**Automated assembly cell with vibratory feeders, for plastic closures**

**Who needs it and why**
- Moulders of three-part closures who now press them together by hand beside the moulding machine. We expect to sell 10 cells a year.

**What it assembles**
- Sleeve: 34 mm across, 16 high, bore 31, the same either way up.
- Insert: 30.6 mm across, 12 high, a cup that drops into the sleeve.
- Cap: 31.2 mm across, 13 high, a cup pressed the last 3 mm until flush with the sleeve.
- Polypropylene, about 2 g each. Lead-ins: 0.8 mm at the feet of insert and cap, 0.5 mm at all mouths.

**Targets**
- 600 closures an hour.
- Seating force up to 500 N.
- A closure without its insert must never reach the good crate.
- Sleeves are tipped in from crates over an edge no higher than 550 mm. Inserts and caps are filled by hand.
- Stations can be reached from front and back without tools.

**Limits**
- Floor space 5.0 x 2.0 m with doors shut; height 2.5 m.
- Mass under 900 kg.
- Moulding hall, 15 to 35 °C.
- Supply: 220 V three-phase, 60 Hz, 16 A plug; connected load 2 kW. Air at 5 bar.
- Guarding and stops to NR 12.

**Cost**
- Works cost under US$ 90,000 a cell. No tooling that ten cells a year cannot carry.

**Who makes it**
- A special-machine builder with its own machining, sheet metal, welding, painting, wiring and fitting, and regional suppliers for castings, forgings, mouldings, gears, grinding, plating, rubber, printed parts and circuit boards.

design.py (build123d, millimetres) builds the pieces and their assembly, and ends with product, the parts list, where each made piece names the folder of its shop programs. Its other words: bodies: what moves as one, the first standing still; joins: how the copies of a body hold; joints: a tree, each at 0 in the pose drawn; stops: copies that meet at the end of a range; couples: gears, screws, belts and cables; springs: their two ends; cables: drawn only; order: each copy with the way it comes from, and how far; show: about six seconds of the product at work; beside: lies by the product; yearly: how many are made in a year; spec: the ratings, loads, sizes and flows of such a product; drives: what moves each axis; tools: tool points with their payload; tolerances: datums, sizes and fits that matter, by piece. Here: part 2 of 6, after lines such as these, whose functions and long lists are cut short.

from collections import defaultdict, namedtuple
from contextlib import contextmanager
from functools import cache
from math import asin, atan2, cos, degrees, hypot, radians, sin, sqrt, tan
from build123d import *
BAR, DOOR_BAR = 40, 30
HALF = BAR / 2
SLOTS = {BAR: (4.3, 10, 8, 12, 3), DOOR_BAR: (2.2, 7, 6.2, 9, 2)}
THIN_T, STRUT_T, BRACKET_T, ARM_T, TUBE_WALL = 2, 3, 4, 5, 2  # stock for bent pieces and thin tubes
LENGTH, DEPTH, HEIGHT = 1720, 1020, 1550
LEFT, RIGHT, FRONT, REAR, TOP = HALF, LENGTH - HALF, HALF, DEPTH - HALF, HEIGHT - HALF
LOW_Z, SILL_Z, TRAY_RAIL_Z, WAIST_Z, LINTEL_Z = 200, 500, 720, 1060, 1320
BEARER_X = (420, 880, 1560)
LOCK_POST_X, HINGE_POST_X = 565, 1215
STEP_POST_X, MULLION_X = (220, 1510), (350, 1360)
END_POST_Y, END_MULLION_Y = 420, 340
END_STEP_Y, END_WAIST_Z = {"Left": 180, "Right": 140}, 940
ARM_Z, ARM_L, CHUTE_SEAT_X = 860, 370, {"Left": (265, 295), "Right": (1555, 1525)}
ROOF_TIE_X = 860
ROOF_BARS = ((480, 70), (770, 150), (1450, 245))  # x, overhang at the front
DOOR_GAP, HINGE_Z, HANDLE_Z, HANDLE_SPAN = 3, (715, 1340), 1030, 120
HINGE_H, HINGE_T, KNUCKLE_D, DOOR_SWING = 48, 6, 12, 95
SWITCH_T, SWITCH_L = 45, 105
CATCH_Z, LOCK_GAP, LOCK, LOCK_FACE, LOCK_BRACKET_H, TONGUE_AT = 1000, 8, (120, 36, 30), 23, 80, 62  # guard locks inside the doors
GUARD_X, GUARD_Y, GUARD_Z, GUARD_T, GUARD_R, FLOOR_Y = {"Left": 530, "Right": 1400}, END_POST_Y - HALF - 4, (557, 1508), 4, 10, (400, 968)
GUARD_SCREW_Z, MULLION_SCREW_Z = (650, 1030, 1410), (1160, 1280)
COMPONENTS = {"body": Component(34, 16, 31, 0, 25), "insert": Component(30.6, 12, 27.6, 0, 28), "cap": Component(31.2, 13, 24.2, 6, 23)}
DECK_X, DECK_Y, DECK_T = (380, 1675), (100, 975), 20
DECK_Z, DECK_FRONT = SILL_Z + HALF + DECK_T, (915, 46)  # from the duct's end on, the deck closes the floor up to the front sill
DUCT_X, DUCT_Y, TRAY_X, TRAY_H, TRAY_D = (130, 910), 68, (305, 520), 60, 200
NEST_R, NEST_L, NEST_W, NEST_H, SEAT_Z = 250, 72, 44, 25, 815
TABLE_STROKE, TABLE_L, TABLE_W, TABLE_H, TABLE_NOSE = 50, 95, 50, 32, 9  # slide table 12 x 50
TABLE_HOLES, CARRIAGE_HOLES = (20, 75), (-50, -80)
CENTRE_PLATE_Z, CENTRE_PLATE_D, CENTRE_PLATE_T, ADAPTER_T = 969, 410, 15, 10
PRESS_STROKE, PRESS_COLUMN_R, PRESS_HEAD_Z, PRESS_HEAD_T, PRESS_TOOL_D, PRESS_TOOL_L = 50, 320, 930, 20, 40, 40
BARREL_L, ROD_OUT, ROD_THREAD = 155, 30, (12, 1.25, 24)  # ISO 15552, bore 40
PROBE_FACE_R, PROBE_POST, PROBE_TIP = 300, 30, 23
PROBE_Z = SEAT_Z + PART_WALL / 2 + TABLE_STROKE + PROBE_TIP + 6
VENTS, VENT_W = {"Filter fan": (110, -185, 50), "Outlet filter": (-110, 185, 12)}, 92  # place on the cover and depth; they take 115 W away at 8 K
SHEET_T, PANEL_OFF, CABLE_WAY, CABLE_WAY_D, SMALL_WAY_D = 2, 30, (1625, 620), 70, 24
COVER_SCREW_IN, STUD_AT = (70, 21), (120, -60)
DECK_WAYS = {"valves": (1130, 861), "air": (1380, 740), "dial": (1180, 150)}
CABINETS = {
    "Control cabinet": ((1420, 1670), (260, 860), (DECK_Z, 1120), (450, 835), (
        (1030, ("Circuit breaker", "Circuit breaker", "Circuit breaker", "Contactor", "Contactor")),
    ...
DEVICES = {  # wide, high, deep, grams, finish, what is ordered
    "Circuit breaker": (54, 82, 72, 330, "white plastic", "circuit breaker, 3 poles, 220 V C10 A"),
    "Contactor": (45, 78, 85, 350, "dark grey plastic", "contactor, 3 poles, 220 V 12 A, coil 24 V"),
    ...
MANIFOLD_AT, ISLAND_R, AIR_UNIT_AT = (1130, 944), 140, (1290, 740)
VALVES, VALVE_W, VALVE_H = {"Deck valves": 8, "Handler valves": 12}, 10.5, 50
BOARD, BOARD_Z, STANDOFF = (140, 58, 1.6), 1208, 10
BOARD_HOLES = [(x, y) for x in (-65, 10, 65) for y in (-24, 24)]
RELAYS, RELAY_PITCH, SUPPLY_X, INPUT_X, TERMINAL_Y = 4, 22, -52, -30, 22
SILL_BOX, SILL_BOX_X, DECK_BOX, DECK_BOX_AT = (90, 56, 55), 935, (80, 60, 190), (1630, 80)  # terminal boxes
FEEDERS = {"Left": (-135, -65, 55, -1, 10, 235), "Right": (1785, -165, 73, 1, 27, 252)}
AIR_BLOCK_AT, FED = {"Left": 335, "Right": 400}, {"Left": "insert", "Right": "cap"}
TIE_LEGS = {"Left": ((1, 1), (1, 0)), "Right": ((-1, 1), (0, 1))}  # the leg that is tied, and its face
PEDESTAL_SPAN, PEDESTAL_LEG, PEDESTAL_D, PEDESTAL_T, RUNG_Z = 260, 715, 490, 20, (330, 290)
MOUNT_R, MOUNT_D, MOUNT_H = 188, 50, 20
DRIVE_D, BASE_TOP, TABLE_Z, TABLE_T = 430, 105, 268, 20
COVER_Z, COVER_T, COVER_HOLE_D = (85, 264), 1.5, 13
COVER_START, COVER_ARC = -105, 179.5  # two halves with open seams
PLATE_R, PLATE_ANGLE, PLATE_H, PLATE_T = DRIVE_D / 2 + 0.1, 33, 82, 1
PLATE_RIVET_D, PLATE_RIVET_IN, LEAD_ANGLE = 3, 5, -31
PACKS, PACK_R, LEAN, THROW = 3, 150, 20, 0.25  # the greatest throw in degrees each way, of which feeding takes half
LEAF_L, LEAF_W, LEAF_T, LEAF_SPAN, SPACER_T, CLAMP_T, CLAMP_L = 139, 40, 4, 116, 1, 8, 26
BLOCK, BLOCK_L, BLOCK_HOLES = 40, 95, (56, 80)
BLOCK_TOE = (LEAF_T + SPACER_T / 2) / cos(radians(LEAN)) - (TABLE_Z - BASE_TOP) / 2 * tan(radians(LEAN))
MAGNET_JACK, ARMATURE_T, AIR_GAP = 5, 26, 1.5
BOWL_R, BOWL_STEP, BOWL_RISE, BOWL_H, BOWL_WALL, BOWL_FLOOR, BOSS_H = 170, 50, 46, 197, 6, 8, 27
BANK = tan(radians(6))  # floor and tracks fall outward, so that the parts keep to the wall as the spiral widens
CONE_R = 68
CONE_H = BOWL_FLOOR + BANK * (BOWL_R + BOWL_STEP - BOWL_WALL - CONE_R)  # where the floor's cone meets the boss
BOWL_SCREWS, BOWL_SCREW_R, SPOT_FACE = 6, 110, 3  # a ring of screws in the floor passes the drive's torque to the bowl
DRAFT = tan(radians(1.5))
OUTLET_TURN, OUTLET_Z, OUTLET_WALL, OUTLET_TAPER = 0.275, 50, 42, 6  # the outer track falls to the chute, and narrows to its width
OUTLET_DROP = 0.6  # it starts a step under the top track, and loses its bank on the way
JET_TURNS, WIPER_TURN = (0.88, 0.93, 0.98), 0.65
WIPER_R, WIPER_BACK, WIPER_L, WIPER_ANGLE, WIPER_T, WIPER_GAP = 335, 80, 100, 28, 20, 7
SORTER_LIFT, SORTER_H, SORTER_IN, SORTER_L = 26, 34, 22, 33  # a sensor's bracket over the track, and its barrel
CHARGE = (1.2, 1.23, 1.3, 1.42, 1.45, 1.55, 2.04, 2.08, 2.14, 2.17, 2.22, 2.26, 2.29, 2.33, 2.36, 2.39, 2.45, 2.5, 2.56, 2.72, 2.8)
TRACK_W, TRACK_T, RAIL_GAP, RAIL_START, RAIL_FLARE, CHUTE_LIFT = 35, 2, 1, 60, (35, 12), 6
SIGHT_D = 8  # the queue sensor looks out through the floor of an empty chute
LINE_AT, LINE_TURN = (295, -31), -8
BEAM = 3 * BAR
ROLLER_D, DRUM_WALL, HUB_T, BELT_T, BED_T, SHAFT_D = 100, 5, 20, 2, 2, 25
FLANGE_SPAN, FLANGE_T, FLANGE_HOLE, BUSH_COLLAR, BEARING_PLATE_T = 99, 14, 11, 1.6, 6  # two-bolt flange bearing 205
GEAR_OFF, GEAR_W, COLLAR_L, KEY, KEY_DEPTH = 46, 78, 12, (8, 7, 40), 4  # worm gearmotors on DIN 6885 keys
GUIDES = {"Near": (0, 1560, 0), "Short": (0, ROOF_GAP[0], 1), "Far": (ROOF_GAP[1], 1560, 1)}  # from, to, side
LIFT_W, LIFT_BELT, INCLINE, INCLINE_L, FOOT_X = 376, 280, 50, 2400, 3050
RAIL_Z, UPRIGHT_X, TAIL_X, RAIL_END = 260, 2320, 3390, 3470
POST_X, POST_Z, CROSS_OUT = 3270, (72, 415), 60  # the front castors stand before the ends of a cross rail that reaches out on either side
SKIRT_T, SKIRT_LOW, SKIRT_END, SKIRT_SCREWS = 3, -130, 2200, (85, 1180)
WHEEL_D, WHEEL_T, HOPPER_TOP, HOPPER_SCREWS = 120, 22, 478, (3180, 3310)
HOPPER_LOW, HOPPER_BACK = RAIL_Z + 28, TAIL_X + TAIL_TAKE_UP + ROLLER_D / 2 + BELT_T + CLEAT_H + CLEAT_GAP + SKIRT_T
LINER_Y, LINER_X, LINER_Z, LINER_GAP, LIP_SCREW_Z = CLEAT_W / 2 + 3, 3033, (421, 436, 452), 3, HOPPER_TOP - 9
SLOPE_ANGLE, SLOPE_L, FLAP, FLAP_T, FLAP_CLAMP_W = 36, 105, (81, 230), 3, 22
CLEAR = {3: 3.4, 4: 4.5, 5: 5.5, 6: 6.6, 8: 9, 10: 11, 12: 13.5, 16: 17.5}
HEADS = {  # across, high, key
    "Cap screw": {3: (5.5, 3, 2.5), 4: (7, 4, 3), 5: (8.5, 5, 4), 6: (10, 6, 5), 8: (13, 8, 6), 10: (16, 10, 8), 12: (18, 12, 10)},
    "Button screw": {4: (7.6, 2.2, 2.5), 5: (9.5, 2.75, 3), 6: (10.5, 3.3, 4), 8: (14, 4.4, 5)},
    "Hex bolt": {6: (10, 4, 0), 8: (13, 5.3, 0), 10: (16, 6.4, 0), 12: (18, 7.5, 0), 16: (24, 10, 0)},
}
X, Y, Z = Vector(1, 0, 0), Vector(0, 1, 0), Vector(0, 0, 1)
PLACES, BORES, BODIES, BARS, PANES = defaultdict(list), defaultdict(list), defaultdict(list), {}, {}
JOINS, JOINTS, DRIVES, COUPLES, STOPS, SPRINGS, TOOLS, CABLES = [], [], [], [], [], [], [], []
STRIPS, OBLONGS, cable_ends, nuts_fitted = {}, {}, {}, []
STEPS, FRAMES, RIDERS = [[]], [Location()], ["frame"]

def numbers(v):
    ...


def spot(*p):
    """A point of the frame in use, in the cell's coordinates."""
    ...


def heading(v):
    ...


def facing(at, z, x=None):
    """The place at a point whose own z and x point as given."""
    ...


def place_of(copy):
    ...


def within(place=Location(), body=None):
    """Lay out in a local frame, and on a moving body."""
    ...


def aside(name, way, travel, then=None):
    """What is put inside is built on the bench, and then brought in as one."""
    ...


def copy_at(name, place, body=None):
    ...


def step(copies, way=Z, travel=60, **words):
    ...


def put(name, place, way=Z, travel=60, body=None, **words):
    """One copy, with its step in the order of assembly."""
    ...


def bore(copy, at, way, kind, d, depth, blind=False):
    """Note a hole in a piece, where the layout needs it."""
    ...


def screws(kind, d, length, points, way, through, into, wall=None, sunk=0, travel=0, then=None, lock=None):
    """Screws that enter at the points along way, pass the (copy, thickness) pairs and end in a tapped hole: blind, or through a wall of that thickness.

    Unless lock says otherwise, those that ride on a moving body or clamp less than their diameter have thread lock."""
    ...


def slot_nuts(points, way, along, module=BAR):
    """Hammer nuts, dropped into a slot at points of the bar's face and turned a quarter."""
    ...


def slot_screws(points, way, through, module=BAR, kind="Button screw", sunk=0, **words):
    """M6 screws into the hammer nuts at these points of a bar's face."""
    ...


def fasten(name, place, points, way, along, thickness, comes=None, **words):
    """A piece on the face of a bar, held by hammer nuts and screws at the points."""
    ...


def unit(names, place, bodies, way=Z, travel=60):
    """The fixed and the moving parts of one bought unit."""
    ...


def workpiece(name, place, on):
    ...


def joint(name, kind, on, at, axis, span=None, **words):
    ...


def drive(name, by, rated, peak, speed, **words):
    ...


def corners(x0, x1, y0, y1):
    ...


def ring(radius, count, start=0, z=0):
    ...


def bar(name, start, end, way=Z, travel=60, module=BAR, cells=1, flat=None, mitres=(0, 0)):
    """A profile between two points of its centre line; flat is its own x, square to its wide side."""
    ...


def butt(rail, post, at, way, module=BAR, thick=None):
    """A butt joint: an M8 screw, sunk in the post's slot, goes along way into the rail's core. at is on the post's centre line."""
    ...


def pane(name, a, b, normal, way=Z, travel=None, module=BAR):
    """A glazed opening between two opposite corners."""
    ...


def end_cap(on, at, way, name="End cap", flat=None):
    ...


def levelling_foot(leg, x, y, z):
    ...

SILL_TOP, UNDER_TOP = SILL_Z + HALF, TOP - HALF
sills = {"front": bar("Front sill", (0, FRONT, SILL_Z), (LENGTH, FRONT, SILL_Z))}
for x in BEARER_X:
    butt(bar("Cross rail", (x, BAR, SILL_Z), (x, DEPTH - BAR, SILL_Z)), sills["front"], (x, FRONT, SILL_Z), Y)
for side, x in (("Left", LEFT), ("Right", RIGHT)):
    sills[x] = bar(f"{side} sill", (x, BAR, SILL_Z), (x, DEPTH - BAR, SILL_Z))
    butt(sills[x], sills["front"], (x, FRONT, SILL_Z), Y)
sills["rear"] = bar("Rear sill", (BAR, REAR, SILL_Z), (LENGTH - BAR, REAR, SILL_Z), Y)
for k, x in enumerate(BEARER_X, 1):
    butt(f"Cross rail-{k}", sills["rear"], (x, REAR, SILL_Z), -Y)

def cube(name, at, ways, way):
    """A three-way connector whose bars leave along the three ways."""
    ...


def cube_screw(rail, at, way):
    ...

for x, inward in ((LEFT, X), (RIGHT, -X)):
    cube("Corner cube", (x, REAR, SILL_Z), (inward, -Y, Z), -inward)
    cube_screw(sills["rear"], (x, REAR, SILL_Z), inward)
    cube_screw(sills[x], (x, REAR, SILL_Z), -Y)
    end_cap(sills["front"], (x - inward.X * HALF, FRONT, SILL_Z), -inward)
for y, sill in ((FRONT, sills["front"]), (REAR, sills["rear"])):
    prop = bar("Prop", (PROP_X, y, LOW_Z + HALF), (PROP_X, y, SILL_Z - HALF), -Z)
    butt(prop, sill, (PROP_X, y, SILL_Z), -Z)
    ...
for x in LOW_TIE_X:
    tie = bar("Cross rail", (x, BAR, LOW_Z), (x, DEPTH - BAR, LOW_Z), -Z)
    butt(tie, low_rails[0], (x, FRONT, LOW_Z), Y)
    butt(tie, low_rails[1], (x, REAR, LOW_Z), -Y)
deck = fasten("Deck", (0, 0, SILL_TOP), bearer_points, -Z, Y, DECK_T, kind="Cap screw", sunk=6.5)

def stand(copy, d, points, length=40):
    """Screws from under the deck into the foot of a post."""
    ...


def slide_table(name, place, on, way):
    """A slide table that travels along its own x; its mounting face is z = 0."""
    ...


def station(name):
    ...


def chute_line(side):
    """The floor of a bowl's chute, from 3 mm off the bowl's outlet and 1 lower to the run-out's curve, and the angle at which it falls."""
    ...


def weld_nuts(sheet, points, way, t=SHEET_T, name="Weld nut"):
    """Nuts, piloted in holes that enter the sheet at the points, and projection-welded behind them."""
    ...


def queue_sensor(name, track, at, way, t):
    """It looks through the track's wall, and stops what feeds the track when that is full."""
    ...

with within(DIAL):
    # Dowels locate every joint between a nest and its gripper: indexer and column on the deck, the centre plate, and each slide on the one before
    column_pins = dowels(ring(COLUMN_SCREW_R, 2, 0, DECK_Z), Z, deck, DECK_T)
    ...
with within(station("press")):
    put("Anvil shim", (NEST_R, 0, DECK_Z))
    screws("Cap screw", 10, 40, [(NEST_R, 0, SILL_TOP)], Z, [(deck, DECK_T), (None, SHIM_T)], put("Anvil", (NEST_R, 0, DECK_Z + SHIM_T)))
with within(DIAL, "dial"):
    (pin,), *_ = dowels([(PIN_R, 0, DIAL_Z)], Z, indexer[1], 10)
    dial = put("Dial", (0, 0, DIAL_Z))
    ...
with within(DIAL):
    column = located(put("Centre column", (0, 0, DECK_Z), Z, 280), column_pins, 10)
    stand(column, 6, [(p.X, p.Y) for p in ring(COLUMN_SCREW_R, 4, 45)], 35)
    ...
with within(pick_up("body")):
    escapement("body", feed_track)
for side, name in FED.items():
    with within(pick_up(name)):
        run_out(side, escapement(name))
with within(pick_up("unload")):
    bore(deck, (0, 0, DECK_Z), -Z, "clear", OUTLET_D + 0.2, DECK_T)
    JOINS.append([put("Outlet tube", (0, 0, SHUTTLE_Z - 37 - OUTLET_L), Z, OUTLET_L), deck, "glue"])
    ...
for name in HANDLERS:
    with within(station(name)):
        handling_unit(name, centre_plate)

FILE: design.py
with within(station("press")):
    feet = [(PRESS_COLUMN_R, y) for y in (-40, 40)]
    columns = [put("Press column", (x, y, DECK_Z)) for x, y in feet]
    for copy, foot in zip(columns, feet):
        stand(copy, 10, [foot])
    with aside("press head", Z, 40), within(Pos(NEST_R, 0, PRESS_HEAD_Z)):
        head = put("Press head", (0, 0, 0))
        ram = unit(("Press cylinder barrel", "Press cylinder rod"), Pos(0, 0, PRESS_HEAD_T), ("frame", "press"))
        screws("Cap screw", 6, 30, [(x, y, 0) for x, y in corners(-19, 19, -19, 19)], Z, [(head, PRESS_HEAD_T)], ram[0])
        face = PRESS_HEAD_T - ROD_OUT - PRESS_TOOL_L
        tool = put("Press tool", (0, 0, face), -Z, 30, body="press")
        bore(tool, (PRESS_TOOL_D / 2, 0, face + 6), -X, "clear", 4, PRESS_TOOL_D)  # for the bar that tightens it
        joint("press", "slide", "frame", (0, 0, 0), -Z, [0, PRESS_STROKE])
        drive("press", ram, 630, 630, 170)
        cable_ends["press"] = [("frame", spot(27, 0, PRESS_HEAD_T + z), heading(X)) for z in (14, BARREL_L - 14, 70)]
    for copy, (x, y) in zip(columns, feet):
        screws("Cap screw", 10, 40, [(x, y, PRESS_HEAD_Z + PRESS_HEAD_T)], -Z, [(head, PRESS_HEAD_T)], copy)
with within(station("probe")):
    post = put("Probe post", (PROBE_FACE_R + PROBE_POST / 2, 0, DECK_Z))
    stand(post, 6, [(PROBE_FACE_R + PROBE_POST / 2 + s * 6, s * 6) for s in (1, -1)], 35)
    with aside("probe head", Y, 80):
        table = slide_table("probe", facing((PROBE_FACE_R, 0, PROBE_Z + TABLE_NOSE), -X, -Z), "frame", Z)
        with within(Pos(PROBE_FACE_R - TABLE_H / 2, 0, PROBE_Z - 6), "probe"):
            arm = put("Probe arm", (0, 0, 0), -Z)
            screws("Cap screw", 4, 12, [(11.5, -18, 0), (-11.5, 18, 0)], Z, [(arm, 6)], table[1], TABLE_NOSE - 1)
            bore(arm, (NEST_R - PROBE_FACE_R + TABLE_H / 2, 0, 0), Z, "clear", 12.5, 6)
            put("Height probe", (NEST_R - PROBE_FACE_R + TABLE_H / 2, 0, 0), -Z, 60)
            put("Probe nut", (NEST_R - PROBE_FACE_R + TABLE_H / 2, 0, 6), Z, 40)
            cable_ends["probe tip"] = spot(NEST_R - PROBE_FACE_R + TABLE_H / 2, 0, 40), Z
    screws("Cap screw", 5, 35, [(PROBE_FACE_R + PROBE_POST, 0, PROBE_Z + TABLE_NOSE + s) for s in TABLE_HOLES], -X, [(post, PROBE_POST)], table[0])
fasten("Cable duct", (DUCT_X[0], DUCT_Y, SILL_TOP), [(x, DUCT_Y, SILL_TOP) for x in BEARER_X[:2]], -Z, Y, 2)
fasten("Tray", ((TRAY_X[0] + TRAY_X[1]) / 2, 0, SILL_Z), [(TRAY_X[0] + 15, 0, SILL_Z), (TRAY_X[1] - 15, 0, SILL_Z)], Y, X, STRUT_T)
floor_ys = FLOOR_Y[0] + 60, FLOOR_Y[1] - 60
floor_sheet = fasten("Floor sheet", (BAR, sum(FLOOR_Y) / 2, SILL_Z), [(BAR, y, SILL_Z) for y in floor_ys], -X, Y, THIN_T, Z)
screws("Button screw", 5, 10, [(DECK_X[0] + 10, y, DECK_Z + THIN_T) for y in floor_ys], -Z, [(floor_sheet, THIN_T)], deck)
screws("Cap screw", 5, 35, [Vector(*DECK_BOX_AT, SILL_TOP) + X * x for x in (-28, 28)], Z, [(deck, DECK_T)], put("Deck box", (*DECK_BOX_AT, DECK_Z)), travel=80)


# ================================================================ Layout: cabinets, controls and air
def relay_board(place):
    """Four relays give the feeders their run signals, and the moulding machine its ready and fault contacts."""
    with within(place):
        holes = [Vector(at) for at in BOARD_HOLES]
        for at in holes:
            put("Standoff", Pos(at), Z, 220)
        board = put("Interface board", (0, 0, STANDOFF), Z, 220)
        screws("Cap screw", 3, 6, [at + Z * (STANDOFF + BOARD[2]) for at in holes], -Z, [(None, BOARD[2])], None, travel=220)
        z = STANDOFF + BOARD[2] + 4
        cable_ends[board] = [spot(x, -TERMINAL_Y, z) for x in (SUPPLY_X, INPUT_X)], [spot(relay_x(k), TERMINAL_Y, z) for k in range(RELAYS)]


def relay_x(k):
    return 10 + RELAY_PITCH * (k - (RELAYS - 1) / 2)


def cabinet_feet(name):
    (x0, x1), _, _, (ya, yb), _ = CABINETS[name]
    return corners(x0 + 110, x1 - 35, ya + 10, yb - 10)


def cover_screws(name):
    """Along the cover's upper and lower edge, where a driver passes the open right door."""
    _, _, (z0, z1), (ya, yb), _ = CABINETS[name]
    return corners(ya + COVER_SCREW_IN[0], yb - COVER_SCREW_IN[0], z0 + COVER_SCREW_IN[1], z1 - COVER_SCREW_IN[1])


def close_cabinet(name):
    """The cover, with its earth stud and its vents, goes on through the right doorway."""
    (_, x1), _, (z0, z1), (ya, yb), _ = CABINETS[name]
    with within(facing((x1, (ya + yb) / 2, (z0 + z1) / 2), X, Y)), aside(f"{name} cover", Z, 150):
        cover = put(f"{name} cover", (0, 0, 0))
        with within(facing((*STUD_AT, 0), -Z, -Y)):
            JOINS.append([put("Earth stud", (0, 0, 0)), cover, "weld"])
            put("Earth lug", (0, 0, 1))
            put("Earth nut", (0, 0, 2))
            cable_ends[cover] = spot(15, 0, 2)
        for vent, (x, y, deep) in VENTS.items() if name == "Control cabinet" else ():
            JOINS.append([put(vent, (x, y, SHEET_T)), cover, "snap"])
            cable_ends[vent] = spot(x + 30, y + 30, SHEET_T - deep)
    screws("Button screw", 5, 10, [(x1 + SHEET_T, y, z) for y, z in cover_screws(name)], -X, [(cover, SHEET_T)], None, lock=False)


def cabinet(name, floor, wall, screw, carries=None):
    """Two interlocking channels, welded; a mounting plate carries the rails, and a cover closes the opening on the +x side."""
    (x0, x1), (y0, y1), (z0, z1), (ya, yb), rows = CABINETS[name]
    rail_screws = [s * ((yb - ya) / 2 - 22) for s in (1, -1)]
    board_place = facing((x0 + PANEL_OFF, (ya + yb) / 2, BOARD_Z), X, Y)
    with aside(name, Z, 40):
        panel = put(f"{name} panel", (0, 0, 0))
        weld_nuts(panel, [(x0 + PANEL_OFF, (ya + yb) / 2 + s, z) for z, _ in rows for s in rail_screws], -X)
        if not carries:
            with within(board_place):
                weld_nuts(panel, BOARD_HOLES, -Z, name="Small weld nut")
        wrap = put(f"{name} back", (0, 0, 0), -X, 270)
        with aside(f"{name} front", X, 270):
            front = put(f"{name} front", (0, 0, 0))
            weld_nuts(front, [(x1, y, z) for y, z in cover_screws(name)], -X)
            if carries:
                weld_nuts(front, [(x, y, z1) for x, y in cabinet_feet(carries)], -Z)
        JOINS.extend([[panel, wrap, "weld"], [front, wrap, "weld"]])
    screws("Button screw", screw, 2 * screw, [(x, y, z0 + SHEET_T) for x, y in cabinet_feet(name)], -Z, [(front, SHEET_T)], floor if carries else None, wall, travel=60, then=X * 250)
    bore(front, (*CABLE_WAY, z0 + SHEET_T), -Z, "clear", CABLE_WAY_D, SHEET_T)
    bore(floor, (*CABLE_WAY, z0), -Z, "clear", CABLE_WAY_D, wall)
    JOINS.append([put("Cable entry" if carries else "Cabinet grommet", (*CABLE_WAY, z0 + SHEET_T), Z, 60, then=X * 250), floor, "snap"])
    for z, devices in rows:
        with within(facing((x0 + PANEL_OFF, (ya + yb) / 2, z), X, Y)):
            with aside(f"{name} rail at {z}", Z, 260):
                rail, x = put(f"{name} DIN rail", (0, 0, 0)), -(yb - ya) / 2 + 35
                for device in devices:
                    w, h, d = DEVICES[device][:3]
                    copy = put(device, (x + w / 2, 0, 0), Z, 20)
                    JOINS.append([copy, rail, "snap"])
                    cable_ends[copy] = spot(x + w / 2, -h / 2, 0.45 * d), spot(x + w / 2, h / 2, 0.45 * d)
                    x += w + 2
            screws("Button screw", 5, 8, [(s, 0, 1) for s in rail_screws], -Z, [(rail, 1)], None)
    if not carries:
        relay_board(board_place)
    return front


cabinet("Feeder cabinet", cabinet("Control cabinet", deck, DECK_T, 6, "Feeder cabinet"), SHEET_T, 5)
MANIFOLDS = {"Deck valves": Pos(*MANIFOLD_AT, DECK_Z), "Handler valves": station("press") * Location((ISLAND_R, 0, CENTRE_PLATE_Z), 90)}
for (name, place), (on, wall) in zip(MANIFOLDS.items(), ((deck, DECK_T), (centre_plate, CENTRE_PLATE_T))):
    with within(place):
        screws("Cap screw", 5, 20, [(s * (VALVES[name] * VALVE_W / 2 + 10), 0, 8) for s in (1, -1)], -Z, [(put(name, (0, 0, 0)), 8)], on, wall)
with within(Pos(*AIR_UNIT_AT, DECK_Z)):
    screws("Cap screw", 5, 20, [(s * 45, 0, 5) for s in (1, -1)], -Z, [(put("Air service unit", (0, 0, 0)), 5)], deck, DECK_T)


def deck_way(at, wide=False):
    """A hole with a grommet, through which lines go under the deck."""
    bore(deck, (*at, DECK_Z), -Z, "clear", CABLE_WAY_D if wide else SMALL_WAY_D, DECK_T)
    JOINS.append([put("Wide grommet" if wide else "Small grommet", (*at, DECK_Z), Z, 30), deck, "snap"])


for name, at in DECK_WAYS.items():
    deck_way(at, name == "valves")


# ================================================================ Layout: walls and roof
def upright(name, x, y, top, sill, flat=None):
    post = bar(name, (x, y, SILL_TOP), (x, y, top), flat=flat)
    butt(post, sill, (x, y, SILL_Z), Z)
    return post


def notched_wall(side, corner, out, sill, post, post_at, step_at, mullion_at, waist, names, tray_rail=None):
    """A wall from a front corner to its full-height post, stepped round the bowl; distances run from the corner's centre along out."""
    at = lambda s, z: Vector(*corner, z) + out * s
    normal = Y if abs(out.X) > 0.5 else X
    step_post = upright(names[0], *tuple(at(step_at, 0))[:2], waist + HALF, sill, out if normal == Y else X)
    floor = SILL_TOP
    if tray_rail:
        rail = bar("Tray rail", at(step_at + HALF, tray_rail), at(post_at - HALF, tray_rail), -normal)
        butt(rail, step_post, at(step_at, tray_rail), out)
        butt(rail, post, at(post_at, tray_rail), -out)
        floor = tray_rail + HALF
    pane(f"{side} lower pane", at(step_at + HALF, floor), at(post_at - HALF, waist - HALF), normal, Z, UNDER_TOP - floor + 20)
    with aside(f"{side} waist {len(PLACES[names[1]]) + 1}", Z, 60):
        rail = bar(names[1], at(step_at + HALF, waist), at(post_at - HALF, waist))
        mullion = bar(names[2], at(mullion_at, waist + HALF), at(mullion_at, LINTEL_Z - HALF))
        butt(mullion, rail, at(mullion_at, waist), Z)
    butt(rail, step_post, at(step_at, waist), out)
    butt(rail, post, at(post_at, waist), -out)
    end_cap(step_post, at(step_at, waist + HALF), Z)
    if post_at - mullion_at > 2 * BAR:
        pane(f"{side} middle pane", at(mullion_at + HALF, waist + HALF), at(post_at - HALF, LINTEL_Z - HALF), normal, Z, UNDER_TOP - waist)
    lintel = bar(names[3], at(HALF, LINTEL_Z), at(post_at - HALF, LINTEL_Z))
    butt(lintel, post, at(post_at, LINTEL_Z), -out)
    butt(mullion, lintel, at(mullion_at, LINTEL_Z), -Z)
    return lintel, step_post


def chute_seats(side):
    return [Vector(x, END_STEP_Y[side], ARM_Z + HALF) for x in CHUTE_SEAT_X[side]]


posts, arms = {}, {}
for side, x, inward, post_x, k in (("Left", LEFT, X, LOCK_POST_X, 0), ("Right", RIGHT, -X, HINGE_POST_X, 1)):
    far = lambda to: abs(to - x)
    posts[post_x, FRONT] = upright("Lock post" if k == 0 else "Hinge post", post_x, FRONT, UNDER_TOP, sills["front"])
    posts[x, END_POST_Y] = upright("End post", x, END_POST_Y, UNDER_TOP, sills[x])
    lintel, _ = notched_wall(side, (x, FRONT), inward, sills["front"], posts[post_x, FRONT], far(post_x), far(STEP_POST_X[k]), far(MULLION_X[k]), WAIST_Z,
                             (f"{side} step post", f"{side} waist rail", "Mullion", f"{side} lintel"), TRAY_RAIL_Z if k == 0 else None)
    end_lintel, step_post = notched_wall(f"{side} end", (x, FRONT), Y, sills[x], posts[x, END_POST_Y], END_POST_Y - FRONT, END_STEP_Y[side] - FRONT, END_MULLION_Y - FRONT, END_WAIST_Z,
                                         (f"{side} end step post", f"{side} end waist rail", "End mullion", "End lintel"))
    on_post = [(post_x, BAR, z) for z in GUARD_SCREW_Z]
    on_end = [(x + inward.X * HALF, (END_POST_Y, END_MULLION_Y)[k], z) for z in (GUARD_SCREW_Z, MULLION_SCREW_Z)[k]]
    slot_nuts(on_post, -Y, Z)
    slot_nuts(on_end, -inward, Z)
    guard = put(f"{side} inner guard", (0, 0, 0), Z, HEIGHT - GUARD_Z[0])
    slot_screws(on_post, -Y, [(guard, GUARD_T)], lock=False)
    slot_screws(on_end, -inward, [(guard, GUARD_T)], lock=False)
    arms[side] = bar("Chute arm", (x + inward.X * HALF, END_STEP_Y[side], ARM_Z), (x + inward.X * (HALF + ARM_L), END_STEP_Y[side], ARM_Z), inward, (30, 295)[k])
    butt(arms[side], step_post, (x, END_STEP_Y[side], ARM_Z), inward)
    end_cap(arms[side], (x + inward.X * (HALF + ARM_L), END_STEP_Y[side], ARM_Z), inward)
    slot_nuts(chute_seats(side), -Z, X)
    cube("Plain corner cube", (x, FRONT, LINTEL_Z), (inward, Y, Z), -inward)
    cube_screw(lintel, (x, FRONT, LINTEL_Z), inward)
    cube_screw(end_lintel, (x, FRONT, LINTEL_Z), Y)
    posts[x, FRONT] = bar("Corner stub", (x, FRONT, LINTEL_Z + HALF), (x, FRONT, UNDER_TOP))
    cube_screw(posts[x, FRONT], (x, FRONT, LINTEL_Z), Z)
    pane(f"{side} upper pane", (x + inward.X * HALF, FRONT, LINTEL_Z + HALF), (post_x - inward.X * HALF, FRONT, UNDER_TOP), Y)
    pane("End upper pane", (x, BAR, LINTEL_Z + HALF), (x, END_POST_Y - HALF, UNDER_TOP), X)
    # The rear wall repeats the front door between two full panes
    posts[post_x, REAR] = upright("Rear post", post_x, REAR, UNDER_TOP, sills["rear"])
    posts[x, REAR] = bar("Rear post", (x, REAR, SILL_TOP), (x, REAR, UNDER_TOP))
    cube_screw(posts[x, REAR], (x, REAR, SILL_Z), Z)
    pane(f"{side} rear pane", (x + inward.X * HALF, REAR, SILL_TOP), (post_x - inward.X * HALF, REAR, UNDER_TOP), Y)

tops, roof_panes = {}, {}
with aside("roof", Z, 60):
    tops[REAR] = bar("Top rail", (BAR, REAR, TOP), (LENGTH - BAR, REAR, TOP))
    roof_tie = bar("Cross rail", (ROOF_TIE_X, BAR, TOP), (ROOF_TIE_X, DEPTH - BAR, TOP))
    butt(roof_tie, tops[REAR], (ROOF_TIE_X, REAR, TOP), -Y)
    for side, x, inward in (("Left", LEFT, X), ("Right", RIGHT, -X)):
        cube("Corner cube", (x, REAR, TOP), (inward, -Y, -Z), -inward)
        cube_screw(tops[REAR], (x, REAR, TOP), inward)
        tops[side] = bar("Top end rail", (x, BAR, TOP), (x, DEPTH - BAR, TOP), -Y)
        cube_screw(tops[side], (x, REAR, TOP), -Y)
        roof_panes[side] = pane(f"{side} roof pane", (x + inward.X * HALF, BAR, TOP), (ROOF_TIE_X - inward.X * HALF, DEPTH - BAR, TOP), Z, -Y)
    tops[FRONT] = bar("Top rail", (BAR, FRONT, TOP), (LENGTH - BAR, FRONT, TOP), -Y)
    butt(roof_tie, tops[FRONT], (ROOF_TIE_X, FRONT, TOP), Y)
    for side, x, inward in (("Left", LEFT, X), ("Right", RIGHT, -X)):
        cube("Corner cube", (x, FRONT, TOP), (inward, Y, -Z), -inward)
        cube_screw(tops[FRONT], (x, FRONT, TOP), inward)
        cube_screw(tops[side], (x, FRONT, TOP), Y)
for (x, y), post in posts.items():
    if x in (LEFT, RIGHT) and y in (FRONT, REAR):
        cube_screw(post, (x, y, TOP), -Z)
    else:
        butt(post, tops[y] if y in tops else tops["Left" if x == LEFT else "Right"], (x, y, TOP), -Z)
for name in CABINETS:
    close_cabinet(name)


# ================================================================ Layout: doors
def door(name, kind, post, place, opening, hand):
    """A door in an opening that runs from x = 0 at the hinge post's edge toward hand; outside is -y."""
    h, z0, z1 = DOOR_BAR / 2, SILL_TOP + DOOR_GAP, UNDER_TOP - DOOR_GAP
    near, far, out = hand * (DOOR_GAP + h), hand * (opening - LOCK_GAP - h), X * hand
    pin = (hand * DOOR_GAP / 2, -KNUCKLE_D / 2)
    with within(place):
        slot_nuts([(-hand * HALF, 0, z) for z in HINGE_Z], Y, Z)
        # A spring locks the door's tongue in the switch; its solenoid lets go only 3 s after the drives are cut and the air is dumped
        jamb = facing((hand * opening, HALF, CATCH_Z), -out, Y)
        with within(jamb):
            seats = [(0, y, 0) for y in (-25, 25)]
            slot_nuts(seats, -Z, Y)
            with aside(f"{name} lock", Z, 30):
                bracket, catch = put("Lock bracket", (0, 0, 0)), put("Door catch", (LOCK_FACE, 0, LOCK_GAP + h), X)
                screws("Button screw", 5, 10, [(LOCK_FACE - STRUT_T, y, LOCK_GAP + h) for y in (-28, 28)], X, [(bracket, STRUT_T)], catch)
            slot_screws(seats, -Z, [(bracket, STRUT_T)])
            lead = [spot(LOCK_FACE + LOCK[2] + x, 0, LOCK_GAP + h) for x in (0, 20)]
        with within(body=name), aside(name, -Y, 80):
            stile = bar("Door stile", (near, h, z0), (near, h, z1), module=DOOR_BAR, flat=out)
            rails = [bar(f"{kind} rail", (near + hand * h, h, z), (far - hand * h, h, z), out, module=DOOR_BAR) for z in (z0 + h, z1 - h)]
            for rail, z in zip(rails, (z0 + h, z1 - h)):
                butt(rail, stile, (near, h, z), out, DOOR_BAR)
            pane(f"{kind} pane", (near + hand * h, h, z0 + DOOR_BAR), (far - hand * h, h, z1 - DOOR_BAR), Y, out, module=DOOR_BAR)
            stile = bar("Door stile", (far, h, z0), (far, h, z1), out, module=DOOR_BAR, flat=-out)
            for rail, z in zip(rails, (z0 + h, z1 - h)):
                butt(rail, stile, (far, h, z), -out, DOOR_BAR)
            feet = [(far, 0, HANDLE_Z + s * HANDLE_SPAN / 2) for s in (1, -1)]
            slot_nuts(feet + [(near, 0, z) for z in HINGE_Z], Y, Z, DOOR_BAR)
            slot_screws(feet, Y, [(put("Door handle", facing((far, 0, HANDLE_Z), -Y, Z), -Y), 8)], DOOR_BAR, "Cap screw")
            with within(jamb * Pos(DOOR_BAR - HALF, TONGUE_AT, LOCK_GAP + h)):
                back = [(0, y, 0) for y in (-12, 12)]
                slot_nuts(back, -X, Y, DOOR_BAR)
                striker = put("Door striker", (0, 0, 0), X)
                slot_screws(back, -X, [(striker, LOCK_FACE + HALF - DOOR_BAR)], DOOR_BAR, "Cap screw", 6.5)
        for z in HINGE_Z:
            at = facing((pin[0], 0, z), -Y, out)
            leaves = copy_at("Hinge frame leaf", at), copy_at("Hinge door leaf", at, name)
            step(leaves, -Y)
            slot_screws([(-hand * HALF, 0, z)], Y, [(leaves[0], HINGE_T)])
            with within(body=name):
                slot_screws([(near, 0, z)], Y, [(leaves[1], HINGE_T)], DOOR_BAR)
        joint(name, "hinge", "frame", (*pin, HINGE_Z[0]), -Z * hand, [0, DOOR_SWING], holds_by=list(leaves))
        STOPS.extend([{"joint": name, "at": 0, "between": [striker, catch]}, {"joint": name, "at": DOOR_SWING, "between": [leaves[1], post]}])
        cable_ends[name] = [*lead, lead[1] - Z * 140, spot(hand * (opening - 8), BAR + 2.5, CATCH_Z - 260)]
        if kind == "Main door" and place.position.Y < HALF:  # the front door has a second switch, over its hinges
            seats = [(-hand * x, 0, TOP) for x in (10, 80)]
            slot_nuts(seats, Y, X)
            slot_screws(seats, Y, [(put("Guard switch", facing((0, 0, TOP), -Y, -out), -Y), SWITCH_T)], kind="Cap screw", sunk=SWITCH_T - 9)
            cable_ends["guard switch"] = spot(-hand * SWITCH_L, -SWITCH_T / 2, TOP)
            with within(body=name):
                seat = (hand * 42, 0, z1 - h)
                slot_nuts([seat], Y, X, DOOR_BAR)
                slot_screws([seat], Y, [(put("Guard magnet", facing(seat, -Y, out), -Y), 12)], DOOR_BAR, "Cap screw", 4)


MAIN_OPENING, END_OPENING = HINGE_POST_X - LOCK_POST_X - BAR, REAR - END_POST_Y - BAR
door("main door", "Main door", posts[HINGE_POST_X, FRONT], Pos(HINGE_POST_X - HALF, 0), MAIN_OPENING, -1)
door("left door", "End door", posts[LEFT, END_POST_Y], Location((0, END_POST_Y + HALF), -90), END_OPENING, -1)
door("rear door", "Main door", posts[LOCK_POST_X, REAR], Location((LOCK_POST_X + HALF, DEPTH), 180), MAIN_OPENING, -1)
door("right door", "End door", posts[RIGHT, END_POST_Y], Location((LENGTH, END_POST_Y + HALF), 90), END_OPENING, 1)


# ================================================================ Layout: bowl feeders
def wall_r(turns):
    """The outside of the bowl's spiral wall, so many turns from its start."""
    return BOWL_R + BOWL_STEP * turns


def track_z(turns):
    return BOWL_FLOOR + 1 + BOWL_RISE * turns


def cone_z(r):
    """The top of the bowl's floor, so far from its axis."""
    return CONE_H - BANK * (r - CONE_R)


def bowl_section(turn, outlet):
    """The under and the upper line of the wall and its three tracks in a radial cut, so far round from the spiral's start; with the outer track where it runs."""
    t, r, z = BOWL_WALL, [wall_r(turn + k) for k in range(5)], [track_z(turn + k) for k in range(3)]
    under, over = [(60, 0)], [(60, cone_z(60))]
    for k, (low, high) in enumerate(zip([t, *z], [*z, BOWL_H + t])):
        rise = BANK * (BOWL_STEP - DRAFT * (high - low)) / (1 + BANK * DRAFT) if k < len(z) else 0  # of the track's inner edge
        lean = DRAFT * (high + rise - low)
        under += [(r[k], low - t), (r[k] + lean, high + rise - t)]
        over += [(r[k] - t, low if k else cone_z(r[k] - t)), (r[k] - t + lean, min(high + rise, BOWL_H))]
    if outlet:
        f, start = turn / OUTLET_TURN, track_z(3) - OUTLET_DROP
        floor, skirt = start + (OUTLET_Z - start) * f, z[2] - t - 3 + (OUTLET_Z - track_z(2 + OUTLET_TURN)) * f
        rim, foot = r[3] + DRAFT * (BOWL_H - z[2]), r[4] + 2 - OUTLET_TAPER * f
        edge, inner = foot + DRAFT * OUTLET_WALL, floor + BANK * (foot - t - rim) * (1 - f)
        under[-2:] = [(r[3] - 2, z[2] - t + 2 * BANK), (r[3] - 2 + DRAFT * (z[2] - t - skirt), skirt), (rim + 1.5, skirt), (rim + 1.5 + DRAFT * (inner - t - skirt), inner - t), (foot, floor - t), (edge, floor + OUTLET_WALL)]
        over += [(rim, BOWL_H), (rim + DRAFT * (BOWL_H - inner), inner), (foot - t, floor), (edge - t, floor + OUTLET_WALL)]
    return under, over


def on_wall(turn, hand, lift, inside=False):
    """The place on the bowl's outermost wall, so high over its track: z runs up the wall and x into the bowl."""
    def point(turn, z):
        (r0, z0), (r1, z1) = bowl_section(turn, False)[inside][-2:]
        return ring(r0 + (r1 - r0) * (z - z0) / (z1 - z0), 1, hand * 360 * turn, z)[0]

    z = track_z(2 + turn) + lift
    up, along = point(turn, z + 1) - point(turn, z), point(turn + 0.001, z) - point(turn - 0.001, z)
    return facing(point(turn, z), up, up.cross(along).normalized() * hand)

def pedestal(foot_h):
    s, top = PEDESTAL_SPAN / 2, foot_h + PEDESTAL_LEG
    legs = {}
    for x, y in corners(-s, s, -s, s):
        legs[x, y] = bar("Pedestal leg A" if x == y else "Pedestal leg B", (x, y, foot_h), (x, y, top), flat=X * (x / s))
        levelling_foot(legs[x, y], x, y, foot_h)
    for a, b in zip(list(legs), [*list(legs)[1:], next(iter(legs))]):
        way, z = (Vector(b) - Vector(a)).normalized(), foot_h + RUNG_Z[a[0] == b[0]]
        rung = bar("Pedestal rung", Vector(*a, z) + way * HALF, Vector(*b, z) - way * HALF, way.cross(Z))
        butt(rung, legs[a], (*a, z), way)
        butt(rung, legs[b], (*b, z), -way)
    plate_copy = put("Pedestal top", (0, 0, top))
    for (x, y), leg in legs.items():
        screws("Cap screw", 8, 30, [(x, y, top + PEDESTAL_T)], -Z, [(plate_copy, PEDESTAL_T)], leg, sunk=8.5, lock=True)
    return plate_copy


def spring_packs(hand):
    """The frame of each pack: x is the way that its leaves lean, the origin its middle."""
    return [Rot(0, 0, 360 * k / PACKS) * Pos(0, PACK_R, (BASE_TOP + TABLE_Z) / 2) * Rot(0, 0, 90 - 90 * hand) for k in range(PACKS)]


def feeder_drive(side, hand, stand_copy):
    """Counter-mass, magnet, springs and top plate; z = 0 is the pedestal's top."""
    body, half = f"{side.lower()} bowl", (TABLE_Z - BASE_TOP) / 2
    along, normal = Vector(sin(radians(LEAN)), 0, cos(radians(LEAN))), Vector(cos(radians(LEAN)), 0, -sin(radians(LEAN)))
    with aside(f"{side} feeder base", Z, 40):
        base = put("Feeder base", (0, 0, MOUNT_H))
        for p in ring(MOUNT_R, 3, 0, MOUNT_H):
            bore(base, p, Z, "tap", 10, 23, True)
            put("Rubber mount", Pos(p), -Z, 30)
    screws("Cap screw", 10, 30, ring(MOUNT_R, 3, 0, -PEDESTAL_T), Z, [(stand_copy, PEDESTAL_T)], None, lock=True)
    with aside(f"{side} magnet", Z, 30):
        magnet, armature = copy_at("Feeder magnet", (0, 0, BASE_TOP + MAGNET_JACK)), copy_at("Feeder armature", (0, 0, TABLE_Z), body)
        step((magnet, armature))
        screws("Set screw", 8, 20, [(x, y, BASE_TOP + 20) for x, y in corners(-62, 62, -42, 42)], -Z, [(None, 10 - MAGNET_JACK)], magnet, 10, lock=False)
    screws("Hex bolt", 10, 35, [(0, y, BASE_TOP + MAGNET_JACK + 10) for y in (-58, 58)], -Z, [(magnet, 10), (None, MAGNET_JACK)], base, travel=140, lock=True)
    cable_ends[f"{side} earth"] = [spot(0, y, BASE_TOP + z) for y, z in ((42, 70), (58, 70), (58, MAGNET_JACK + 10 + HEADS["Hex bolt"][10][1]))]

    def block_on(pack, flip, onto, wall):
        with within(pack * Rot(0, flip, 0)):
            copy = put("Spring block", (BLOCK_TOE, 0, -half), Z, 50)
            screws("Cap screw", 10, 50, [(BLOCK_TOE + x, 0, BLOCK - half) for x in BLOCK_HOLES], -Z, [(copy, BLOCK)], onto, wall, sunk=8, lock=True)
        return copy

    def clamp_end(pack, flip, leaves, spacer, block_copy):
        with within(pack * Rot(0, flip, 0)):
            eye = along * (-LEAF_SPAN / 2) - normal * (LEAF_T + SPACER_T / 2)
            clamp = put("Spring clamp", facing(eye, -normal, along), -normal, 20)
            screws("Hex bolt", 12, 35, [eye - normal * CLAMP_T], normal, [(clamp, CLAMP_T), (leaves[0], LEAF_T), (spacer, SPACER_T), (leaves[1], LEAF_T)], block_copy, lock=True)

    packs = []
    for pack in spring_packs(hand):
        lower = block_on(pack, 0, base, None)
        with within(pack):
            inner = put("Leaf spring", facing(normal * (SPACER_T / 2), normal, along), -normal, 20)
            spacers = [put("Spring spacer", facing(along * (s * LEAF_SPAN / 2) - normal * (SPACER_T / 2), normal, along), -normal, 20, body=body if s > 0 else None) for s in (-1, 1)]
            outer = put("Leaf spring", facing(-normal * (SPACER_T / 2 + LEAF_T), normal, along), -normal, 20)
            for leaf, offset in ((inner, 1), (outer, -1)):
                ends = [numbers(spot(along * (s * LEAF_SPAN / 2) + normal * (offset * (SPACER_T + LEAF_T) / 2))) for s in (-1, 1)]
                SPRINGS.append({"copy": leaf, "from": ["frame", ends[0]], "to": [body, ends[1]]})
        clamp_end(pack, 0, (outer, inner), spacers[0], lower)
        packs.append((pack, (inner, outer), spacers[1]))
    with within(body=body):
        with aside(f"{side} top plate", Z, 60):
            table = put("Feeder top plate", (0, 0, TABLE_Z))
            uppers = [block_on(pack, 180, table, TABLE_T) for pack, _, _ in packs]
        screws("Cap screw", 10, 25, [(x, 0, TABLE_Z + TABLE_T) for x in (-42, 42)], -Z, [(table, TABLE_T)], armature, sunk=10.5)
        for (pack, leaves, spacer), upper in zip(packs, uppers):
            clamp_end(pack, 180, leaves, spacer, upper)
    # The six leaves, tuned near 55 Hz, guide the bowl on a short helix; the counter-mass swings the other way on its rubber feet, but is listed with the frame
    joint(body, "screw", "frame", (0, 0, TABLE_Z), Z, [-THROW, THROW], pitch=round(hand * 6.283 * PACK_R * tan(radians(LEAN))), flexes=packs[0][1][0])
    drive(body, (magnet, armature), 60, 90, 95)
    return base, table


def feeder_cover(side, base):
    """The cover's halves go on from the side, so that they come off with the bowl in place. The plate looks toward local x, with the magnet's cable beside it."""
    out = ring(1, 1, LEAD_ANGLE)[0]
    lead_out = out * (DRIVE_D / 2) + Z * (BASE_TOP + 10)
    front = ring(1, 1, COVER_START + COVER_ARC / 2)[0]
    with aside(f"{side} cover", front, 230):
        cover = put("Feeder cover", (0, 0, COVER_Z[0]))
        with within(Pos(0, 0, COVER_Z[1] - 16 - PLATE_H)):
            label, spread = put("Maker plate", (0, 0, 0), X, 20), PLATE_ANGLE / 2 - degrees(PLATE_RIVET_IN / PLATE_R)
            for angle, z in corners(-spread, spread, PLATE_RIVET_IN, PLATE_H - PLATE_RIVET_IN):
                way = ring(1, 1, angle)[0]
                head = way * (PLATE_R + PLATE_T) + Z * z
                bore(label, head, -way, "clear", CLEAR[PLATE_RIVET_D], PLATE_T)
                bore(cover, way * (DRIVE_D / 2) + Z * z, -way, "clear", PLATE_RIVET_D, COVER_T)
                JOINS.append([put("Plate rivet", facing(head, way), way, 10), cover, "press"])
    rear = put("Feeder rear cover", Location((0, 0, COVER_Z[0]), 180), -front, 230)
    for half, middle in ((cover, front), (rear, -front)):
        for p in (middle.rotate(Axis.Z, angle) for angle in (-60, 0, 60)):
            screws("Button screw", 5, 12, [p * (DRIVE_D / 2) + Z * (COVER_Z[0] + 9)], -p, [(half, COVER_T)], base)
    bore(cover, lead_out, -out, "clear", COVER_HOLE_D, COVER_T + 1)
    JOINS.append([put("Cover grommet", facing(lead_out, out), out, 20), cover, "snap"])
    inside = [ring(r, 1, LEAD_ANGLE - 15, BASE_TOP + z)[0] for r, z in ((60, 60), (98, 55), (180, 45))]  # between two spring packs
    cable_ends[f"{side} magnet"] = [spot(at) for at in (*inside, lead_out - out * 22, lead_out + out * 42, out * (DRIVE_D / 2 + 46) - Z * 40)]


def bowl(side, hand, table):
    """The bowl with its tooling and a charge of parts; its spiral starts along local x.

    The wiper steers a second row, and parts that stand or ride on others, off the track, and the first jet blows over the flat ones at what is left of those.
    Each of the other jets has a valve of its own, and a sensor above it that sees 20 mm far. A part that lies mouth down shows it 20 mm or more
    of floor at 14 mm, and is blown back into the bowl; one that lies mouth up shows only its thin rim. The last jet checks the one before."""
    copy, size = put(f"{side} bowl", (0, 0, 0)), COMPONENTS[FED[side]]
    screws("Hex bolt", 16, 45, [(0, 0, BOSS_H)], -Z, [(copy, BOSS_H)], table, TABLE_T, travel=200)
    with within(FRAMES[-1].inverse() * place_of(table)):
        floor = cone_z(BOWL_SCREW_R - HEADS["Button screw"][8][0] / 2)
        screws("Button screw", 8, 35, ring(BOWL_SCREW_R, BOWL_SCREWS, 0, TABLE_T + floor), -Z, [(copy, floor)], table, TABLE_T, sunk=SPOT_FACE, travel=200)
    with within(on_wall(WIPER_TURN, hand, size.h + WIPER_GAP + WIPER_T / 2, True) * facing((0, 0, 0), Z * hand, Y * -hand)):
        wiper, wall = put("Bowl wiper", (0, 0, 0), Y, 30, then=Z * (100 * hand)), BOWL_WALL + 0.1
        for way in (Y.rotate(Axis.Z, angle) for angle in (0, 4)):
            screws("Button screw", 5, 16, [Y * WIPER_R - way * (WIPER_R + wall)], way, [(copy, wall)], wiper)
    cable_ends[f"{side} jets"], cable_ends[f"{side} sorters"] = [], []
    for turn, lift in zip(JET_TURNS, (size.h + WIPER_GAP, size.h / 2, size.h / 2)):
        with within(on_wall(turn, hand, lift)):
            bore(copy, (-1, 0, 0), X, "tap", 6, BOWL_WALL + 2)
            put("Air jet", facing((0, 0, 0), -X, -Z), -X, 20)
            cable_ends[f"{side} jets"].append(spot(-10, 0, -18))
    places, seat = [on_wall(turn, hand, SORTER_LIFT) for turn in JET_TURNS[1:]], Vector(SORTER_IN, 0, SORTER_H)
    brackets = [put("Sorter bracket", place, -place.x_axis.direction, 40) for place in places]
    shade = [(put("Sorter screen", (0, 0, 0), -places[0].x_axis.direction), THIN_T)] if side == "Right" else []
    for place, bracket in zip(places, brackets):
        with within(place):
            grip = STRUT_T + THIN_T * len(shade)
            screws("Button screw", 4, grip + 5, [(-grip, 0, z) for z in (0, 12)], X, [*shade, (bracket, STRUT_T)], copy, BOWL_WALL + 1)
            bore(bracket, seat, -Z, "tap", 5, STRUT_T)
            put("Sorting sensor", Pos(seat), Z, 40)
            cable_ends[f"{side} sorters"].append([spot(seat + Z * 12), spot(seat + Z * 30), spot(-25, 12, SORTER_H + 30), spot(-25, 12, -70)])
    off_wall = size.d / 2 + 4
    for k, turn in enumerate(CHARGE):
        r, out = wall_r(turn + 1) - BOWL_WALL - off_wall, ring(1, 1, hand * 360 * turn)[0]
        slope = Z.cross(out) * (hand * (BOWL_RISE + BANK * BOWL_STEP) / (6.283 * r)) - out * BANK
        workpiece(f"{'White' if k % 5 in (1, 2) else 'Yellow'} {FED[side]}", facing(out * r + Z * (track_z(turn) + BANK * off_wall + 0.05), Z - slope, out), copy)


def chute(side, hand):
    """A gravity track with a top rail, on a welded bracket that is screwed to its arm. It is drawn in through the wall's notch, onto the run-out's seat."""
    name, (start, end, _), high = f"{side} chute", chute_line(side), COMPONENTS[FED[side]].h + RAIL_GAP - TRACK_T
    seats = chute_seats(side)
    run, middle = end - start, sum(seats, Vector()) / len(seats)
    slope, wall = run.Z / abs(run.X), Vector(middle.X, start.Y - TRACK_W / 2 - TRACK_T, middle.Z)
    CHUTES[side] = Chute(round(run.length, 1), slope, high, round(wall.Y - middle.Y, 1), round(start.Z + slope * abs(middle.X - start.X) - middle.Z - 3, 1), hand)
    place = facing(start, run.cross(Z.cross(run)), run)
    with aside(name, Z, CHUTE_LIFT, -run * 1.2):
        track = put(name, place)
        rail = put(f"{name} rail", place, Y, 40)
        bracket = put(f"{name} bracket", facing(wall, Z, -Y), -Y, 20)
        JOINS.extend([[rail, track, "weld"], [bracket, track, "weld"]])
        with within(place):
            sight = Vector(0.3 * run.length, -hand * 4)
            bore(track, sight, -Z, "clear", SIGHT_D, TRACK_T)
            queue_sensor(name, rail, sight + Z * (high + TRACK_T), Z, TRACK_T)
    slot_screws(seats, -Z, [(bracket, STRUT_T)], travel=110, then=X * (450 * hand))


def tie(side, legs_at, leg, way):
    """An angle from the nearest leg to the underside of a sill keeps the pedestal in line with its chute, and from tipping."""
    turn = Location(FEEDERS[side][:2], legs_at)
    way = Vector(way).rotate(Axis.Z, legs_at)
    face = (turn * Pos(Vector(leg) * (PEDESTAL_SPAN / 2))).position + way * HALF + Z * (SILL_Z - HALF)
    TIES[side] = round((LEFT - face.X) / way.X if side == "Left" else (FRONT - face.Y) / way.Y, 1)
    on_leg, on_sill = face - Z * 26, face + way * TIES[side]
    slot_nuts([on_leg], -way, Z)
    slot_nuts([on_sill], Z, Y if side == "Left" else X)
    angle = put(f"{side} feeder tie", facing(face, -Z, way), -Z, 40)
    slot_screws([on_leg], -way, [(angle, ARM_T)])
    slot_screws([on_sill], Z, [(angle, ARM_T)])


Chute = namedtuple("Chute", "length slope high reach rise hand")
CHUTES, TIES = {}, {}
for side, (x, y, foot_h, hand, legs_at, plate_at) in FEEDERS.items():
    top, body = foot_h + PEDESTAL_LEG + PEDESTAL_T, f"{side.lower()} bowl"
    chute(side, hand)
    with aside(f"{side} feeder", Vector(hand, -1, 0).normalized(), 700):
        with within(Location((x, y), legs_at)):
            stand_copy = pedestal(foot_h)
        with within(Location((x, y, top), legs_at)):
            base, table = feeder_drive(side, hand, stand_copy)
        with within(Location((x, y, top), plate_at)):
            feeder_cover(side, base)
        with within(Location((x, y, top), AIR_BLOCK_AT[side]) * Pos(DRIVE_D / 2 + 16, 0)):
            screws("Cap screw", 4, 30, [(0, s, 20) for s in (-24, 24)], -Z, [(put("Air distributor", (0, 0, 0), X), 20)], stand_copy, PEDESTAL_T, lock=True)
            cable_ends[f"{side} air"] = [spot(0, s, 45) for s in (-12, 0, 12)], [spot(9, s, 10) for s in (0, 12, -10, -18)], heading(X)
        with within(Location((x, y, top + TABLE_Z + TABLE_T), 90 - hand * 360 * OUTLET_TURN), body):
            bowl(side, hand, table)
    tie(side, legs_at, *TIE_LEGS[side])


# ================================================================ Layout: roof conveyor and elevator, in one line along local x
LINE = Location(LINE_AT, LINE_TURN)
UPHILL = Vector(-cos(radians(INCLINE)), 0, sin(radians(INCLINE)))
SKYWARD = Vector(sin(radians(INCLINE)), 0, cos(radians(INCLINE)))
BELT_R = ROLLER_D / 2 + BELT_T


def sloped(along, above=0, y=0):
    """A point of the elevator's beam, from where its centre line meets the base rail."""
    return Vector(FOOT_X, y, RAIL_Z + BEAM / 2) + UPHILL * along + SKYWARD * above


def at_x(x, above):
    return sloped((x - sloped(0, above).X) / UPHILL.X, above)


def at_z(z, above):
    return sloped((z - sloped(0, above).Z) / UPHILL.Z, above)


HEAD, TAIL = sloped(INCLINE_L, -BAR), Vector(TAIL_X, 0, RAIL_Z)
KNEE = at_z(RAIL_Z, -BAR)
HOLD_DOWN = KNEE + Vector(tan(radians(INCLINE / 2)), 0, 1) * (BELT_R + WHEEL_D / 2)
SLOPE_TOP = Vector(HOPPER_BACK - SKIRT_T - THIN_T, 0, LINER_Z[2])
SLOPE_WAY = (-X).rotate(Axis.Y, -SLOPE_ANGLE)


def sides(width):
    """Each side's outer face and the way in from it."""
    return (0, Y), (width, -Y)


def roller(body, kind, at, width, belt, core):
    """A drum with welded ends: on a live shaft, or on two ball bearings round a fixed axle."""
    drum_l, live = belt + 6, core.endswith("shaft")
    with aside(body, Y, 90), within(facing((at.X, width / 2, at.Z), Y, X)):
        with within(body=body):
            drum = put(f"{kind} drum", (0, 0, 0))
            ends = [put("Roller disc" if live else "Roller hub", facing(Z * (s * drum_l / 2), Z * -s), Z * s, 30) for s in (1, -1)]
            JOINS.extend([end, drum, "weld"] for end in ends)
        centre = put(core, (0, 0, 0), Z, width + 140, body=body if live else "frame")
        for end, s in zip(ends, (1, -1)):
            if live:
                JOINS.append([end, centre, "weld"])
            else:
                rings = unit(("Ball bearing inner ring", "Ball bearing outer ring"), facing(Z * (s * drum_l / 2), Z * -s), ("frame", body), Z * s, 70)
                JOINS.extend([[rings[0], centre, "press"], [rings[1], end, "press"]])
        joint(body, "hinge", "frame", (0, 0, 0), -Z)
    return drum, centre


def flange_bearing(body, shaft, beam, at, inward, along, shown=False):
    """On the beam's outer face; where it shows, it has a black plate under it and a cap over it."""
    seats, place = [at + along * (s * FLANGE_SPAN / 2) for s in (1, -1)], facing(at, -inward, along)
    slot_nuts(seats, inward, along)
    under = [(put("Bearing plate", place, -inward), BEARING_PLATE_T)] if shown else []
    place *= Pos(0, 0, BEARING_PLATE_T * shown)
    housing, insert = unit(("Flange bearing housing", "Flange bearing insert"), place, ("frame", body), -inward, 150)
    with within(place, body):
        screws("Set screw", 5, 5, [(0, SHAFT_D / 2 + 5, 30.5)], -Y, [(None, 0.5)], insert, 4.6)  # one of the two that come with the bearing
    for seat in (seat - inward * (FLANGE_T + BEARING_PLATE_T * shown) for seat in seats):
        bore(housing, seat, inward, "clear", FLANGE_HOLE, FLANGE_T)
        put("Reducing bush", facing(seat, -inward), -inward, 20)
    slot_screws(seats, inward, [(None, BUSH_COLLAR + FLANGE_T), *under], kind="Cap screw", lock=True)
    if beam:
        bore(beam, at, inward, "clear", SHAFT_D + 3, BAR)
    if shown:
        JOINS.append([put("Bearing cap", place, -inward), housing, "press"])  # it clips into a groove of the housing


def gearmotor(name, body, shaft, at, along, rated, speed):
    """It rides on the shaft's far end; a torque arm ties it to the beam."""
    with within(facing(at, Y, along)):
        seats = [(x, BAR, 0) for x in (-150, -180)]
        slot_nuts(seats, -Z, X)
        keyed = facing(Z * (GEAR_OFF + GEAR_W / 2), Z, (FRAMES[-1].inverse() * place_of(shaft)).x_axis.direction)
        JOINS.append([put("Shaft key", keyed, keyed.x_axis.direction, 20, body=body), shaft, "press"])
        with aside(name, Z, 110):
            pair = copy_at(f"{name} case", (0, 0, GEAR_OFF)), copy_at(f"{name} output", keyed, body)
            step(pair)
            arm = put("Torque arm", (0, BAR, 0), -Z)
            screws("Cap screw", 6, 14, [(x, BAR, GEAR_OFF - ARM_T) for x in (-35, 35)], Z, [(arm, ARM_T)], pair[0])
        slot_screws(seats, -Z, [(arm, ARM_T)])
        with within(keyed, body):
            screws("Set screw", 6, 8, [(-SHAFT_D / 2 - 8, 0, GEAR_W / 2 + COLLAR_L / 2)], X, [(None, 0.5)], pair[1], 7.7)
        cable_ends[body] = spot(-160, -BAR, GEAR_OFF + GEAR_W / 2 + 95), heading(Z)
    drive(body, pair, rated, 1.6 * rated, speed)


def belt_couple(follower, driver, drums, belt):
    # A belt is spliced round its rollers, which the order lists as wound in place
    COUPLES.append({"follows": follower, "drive": driver, "between": list(drums), "belt": belt})


def castor_post(x, y, way, along):
    """A post with its castor, on a face of the elevator's frame whose slots run along."""
    seats, foot = [Vector(x, y, RAIL_Z + s * BAR) for s in (1, -1)], Vector(x, y, 0) - way * HALF
    slot_nuts(seats, way, along)
    post = bar("Castor post", *[foot + Z * z for z in POST_Z], -way, flat=way)
    slot_screws(seats, way, [(post, BAR)], sunk=SLOTS[BAR][3] + 1.5)
    end_cap(post, foot + Z * POST_Z[1], Z)
    bore(post, foot + Z * POST_Z[0], Z, "tap", 12, 30, True)
    put("Castor", Pos(foot), -Z)


def guide_holes(name):
    start, end, _ = GUIDES[name]
    spans = max(1, round((end - start) / 520))
    return [start + 50 + (end - start - 100) * k / spans for k in range(spans + 1)]


roof_bars = []
for k, (x, overhang) in enumerate(ROOF_BARS):
    seats = [(x, y, HEIGHT) for y in (FRONT, REAR)]
    slot_nuts(seats, -Z, X)
    roof_bars.append(bar(f"Roof bar {'ABC'[k]}", (x, -overhang, HEIGHT + HALF), (x, DEPTH, HEIGHT + HALF)))
    slot_screws(seats, -Z, [(roof_bars[-1], BAR)], sunk=SLOTS[BAR][3] + 1.5)
    if k:
        end_cap(roof_bars[-1], (x, -overhang, HEIGHT + HALF), -Y)
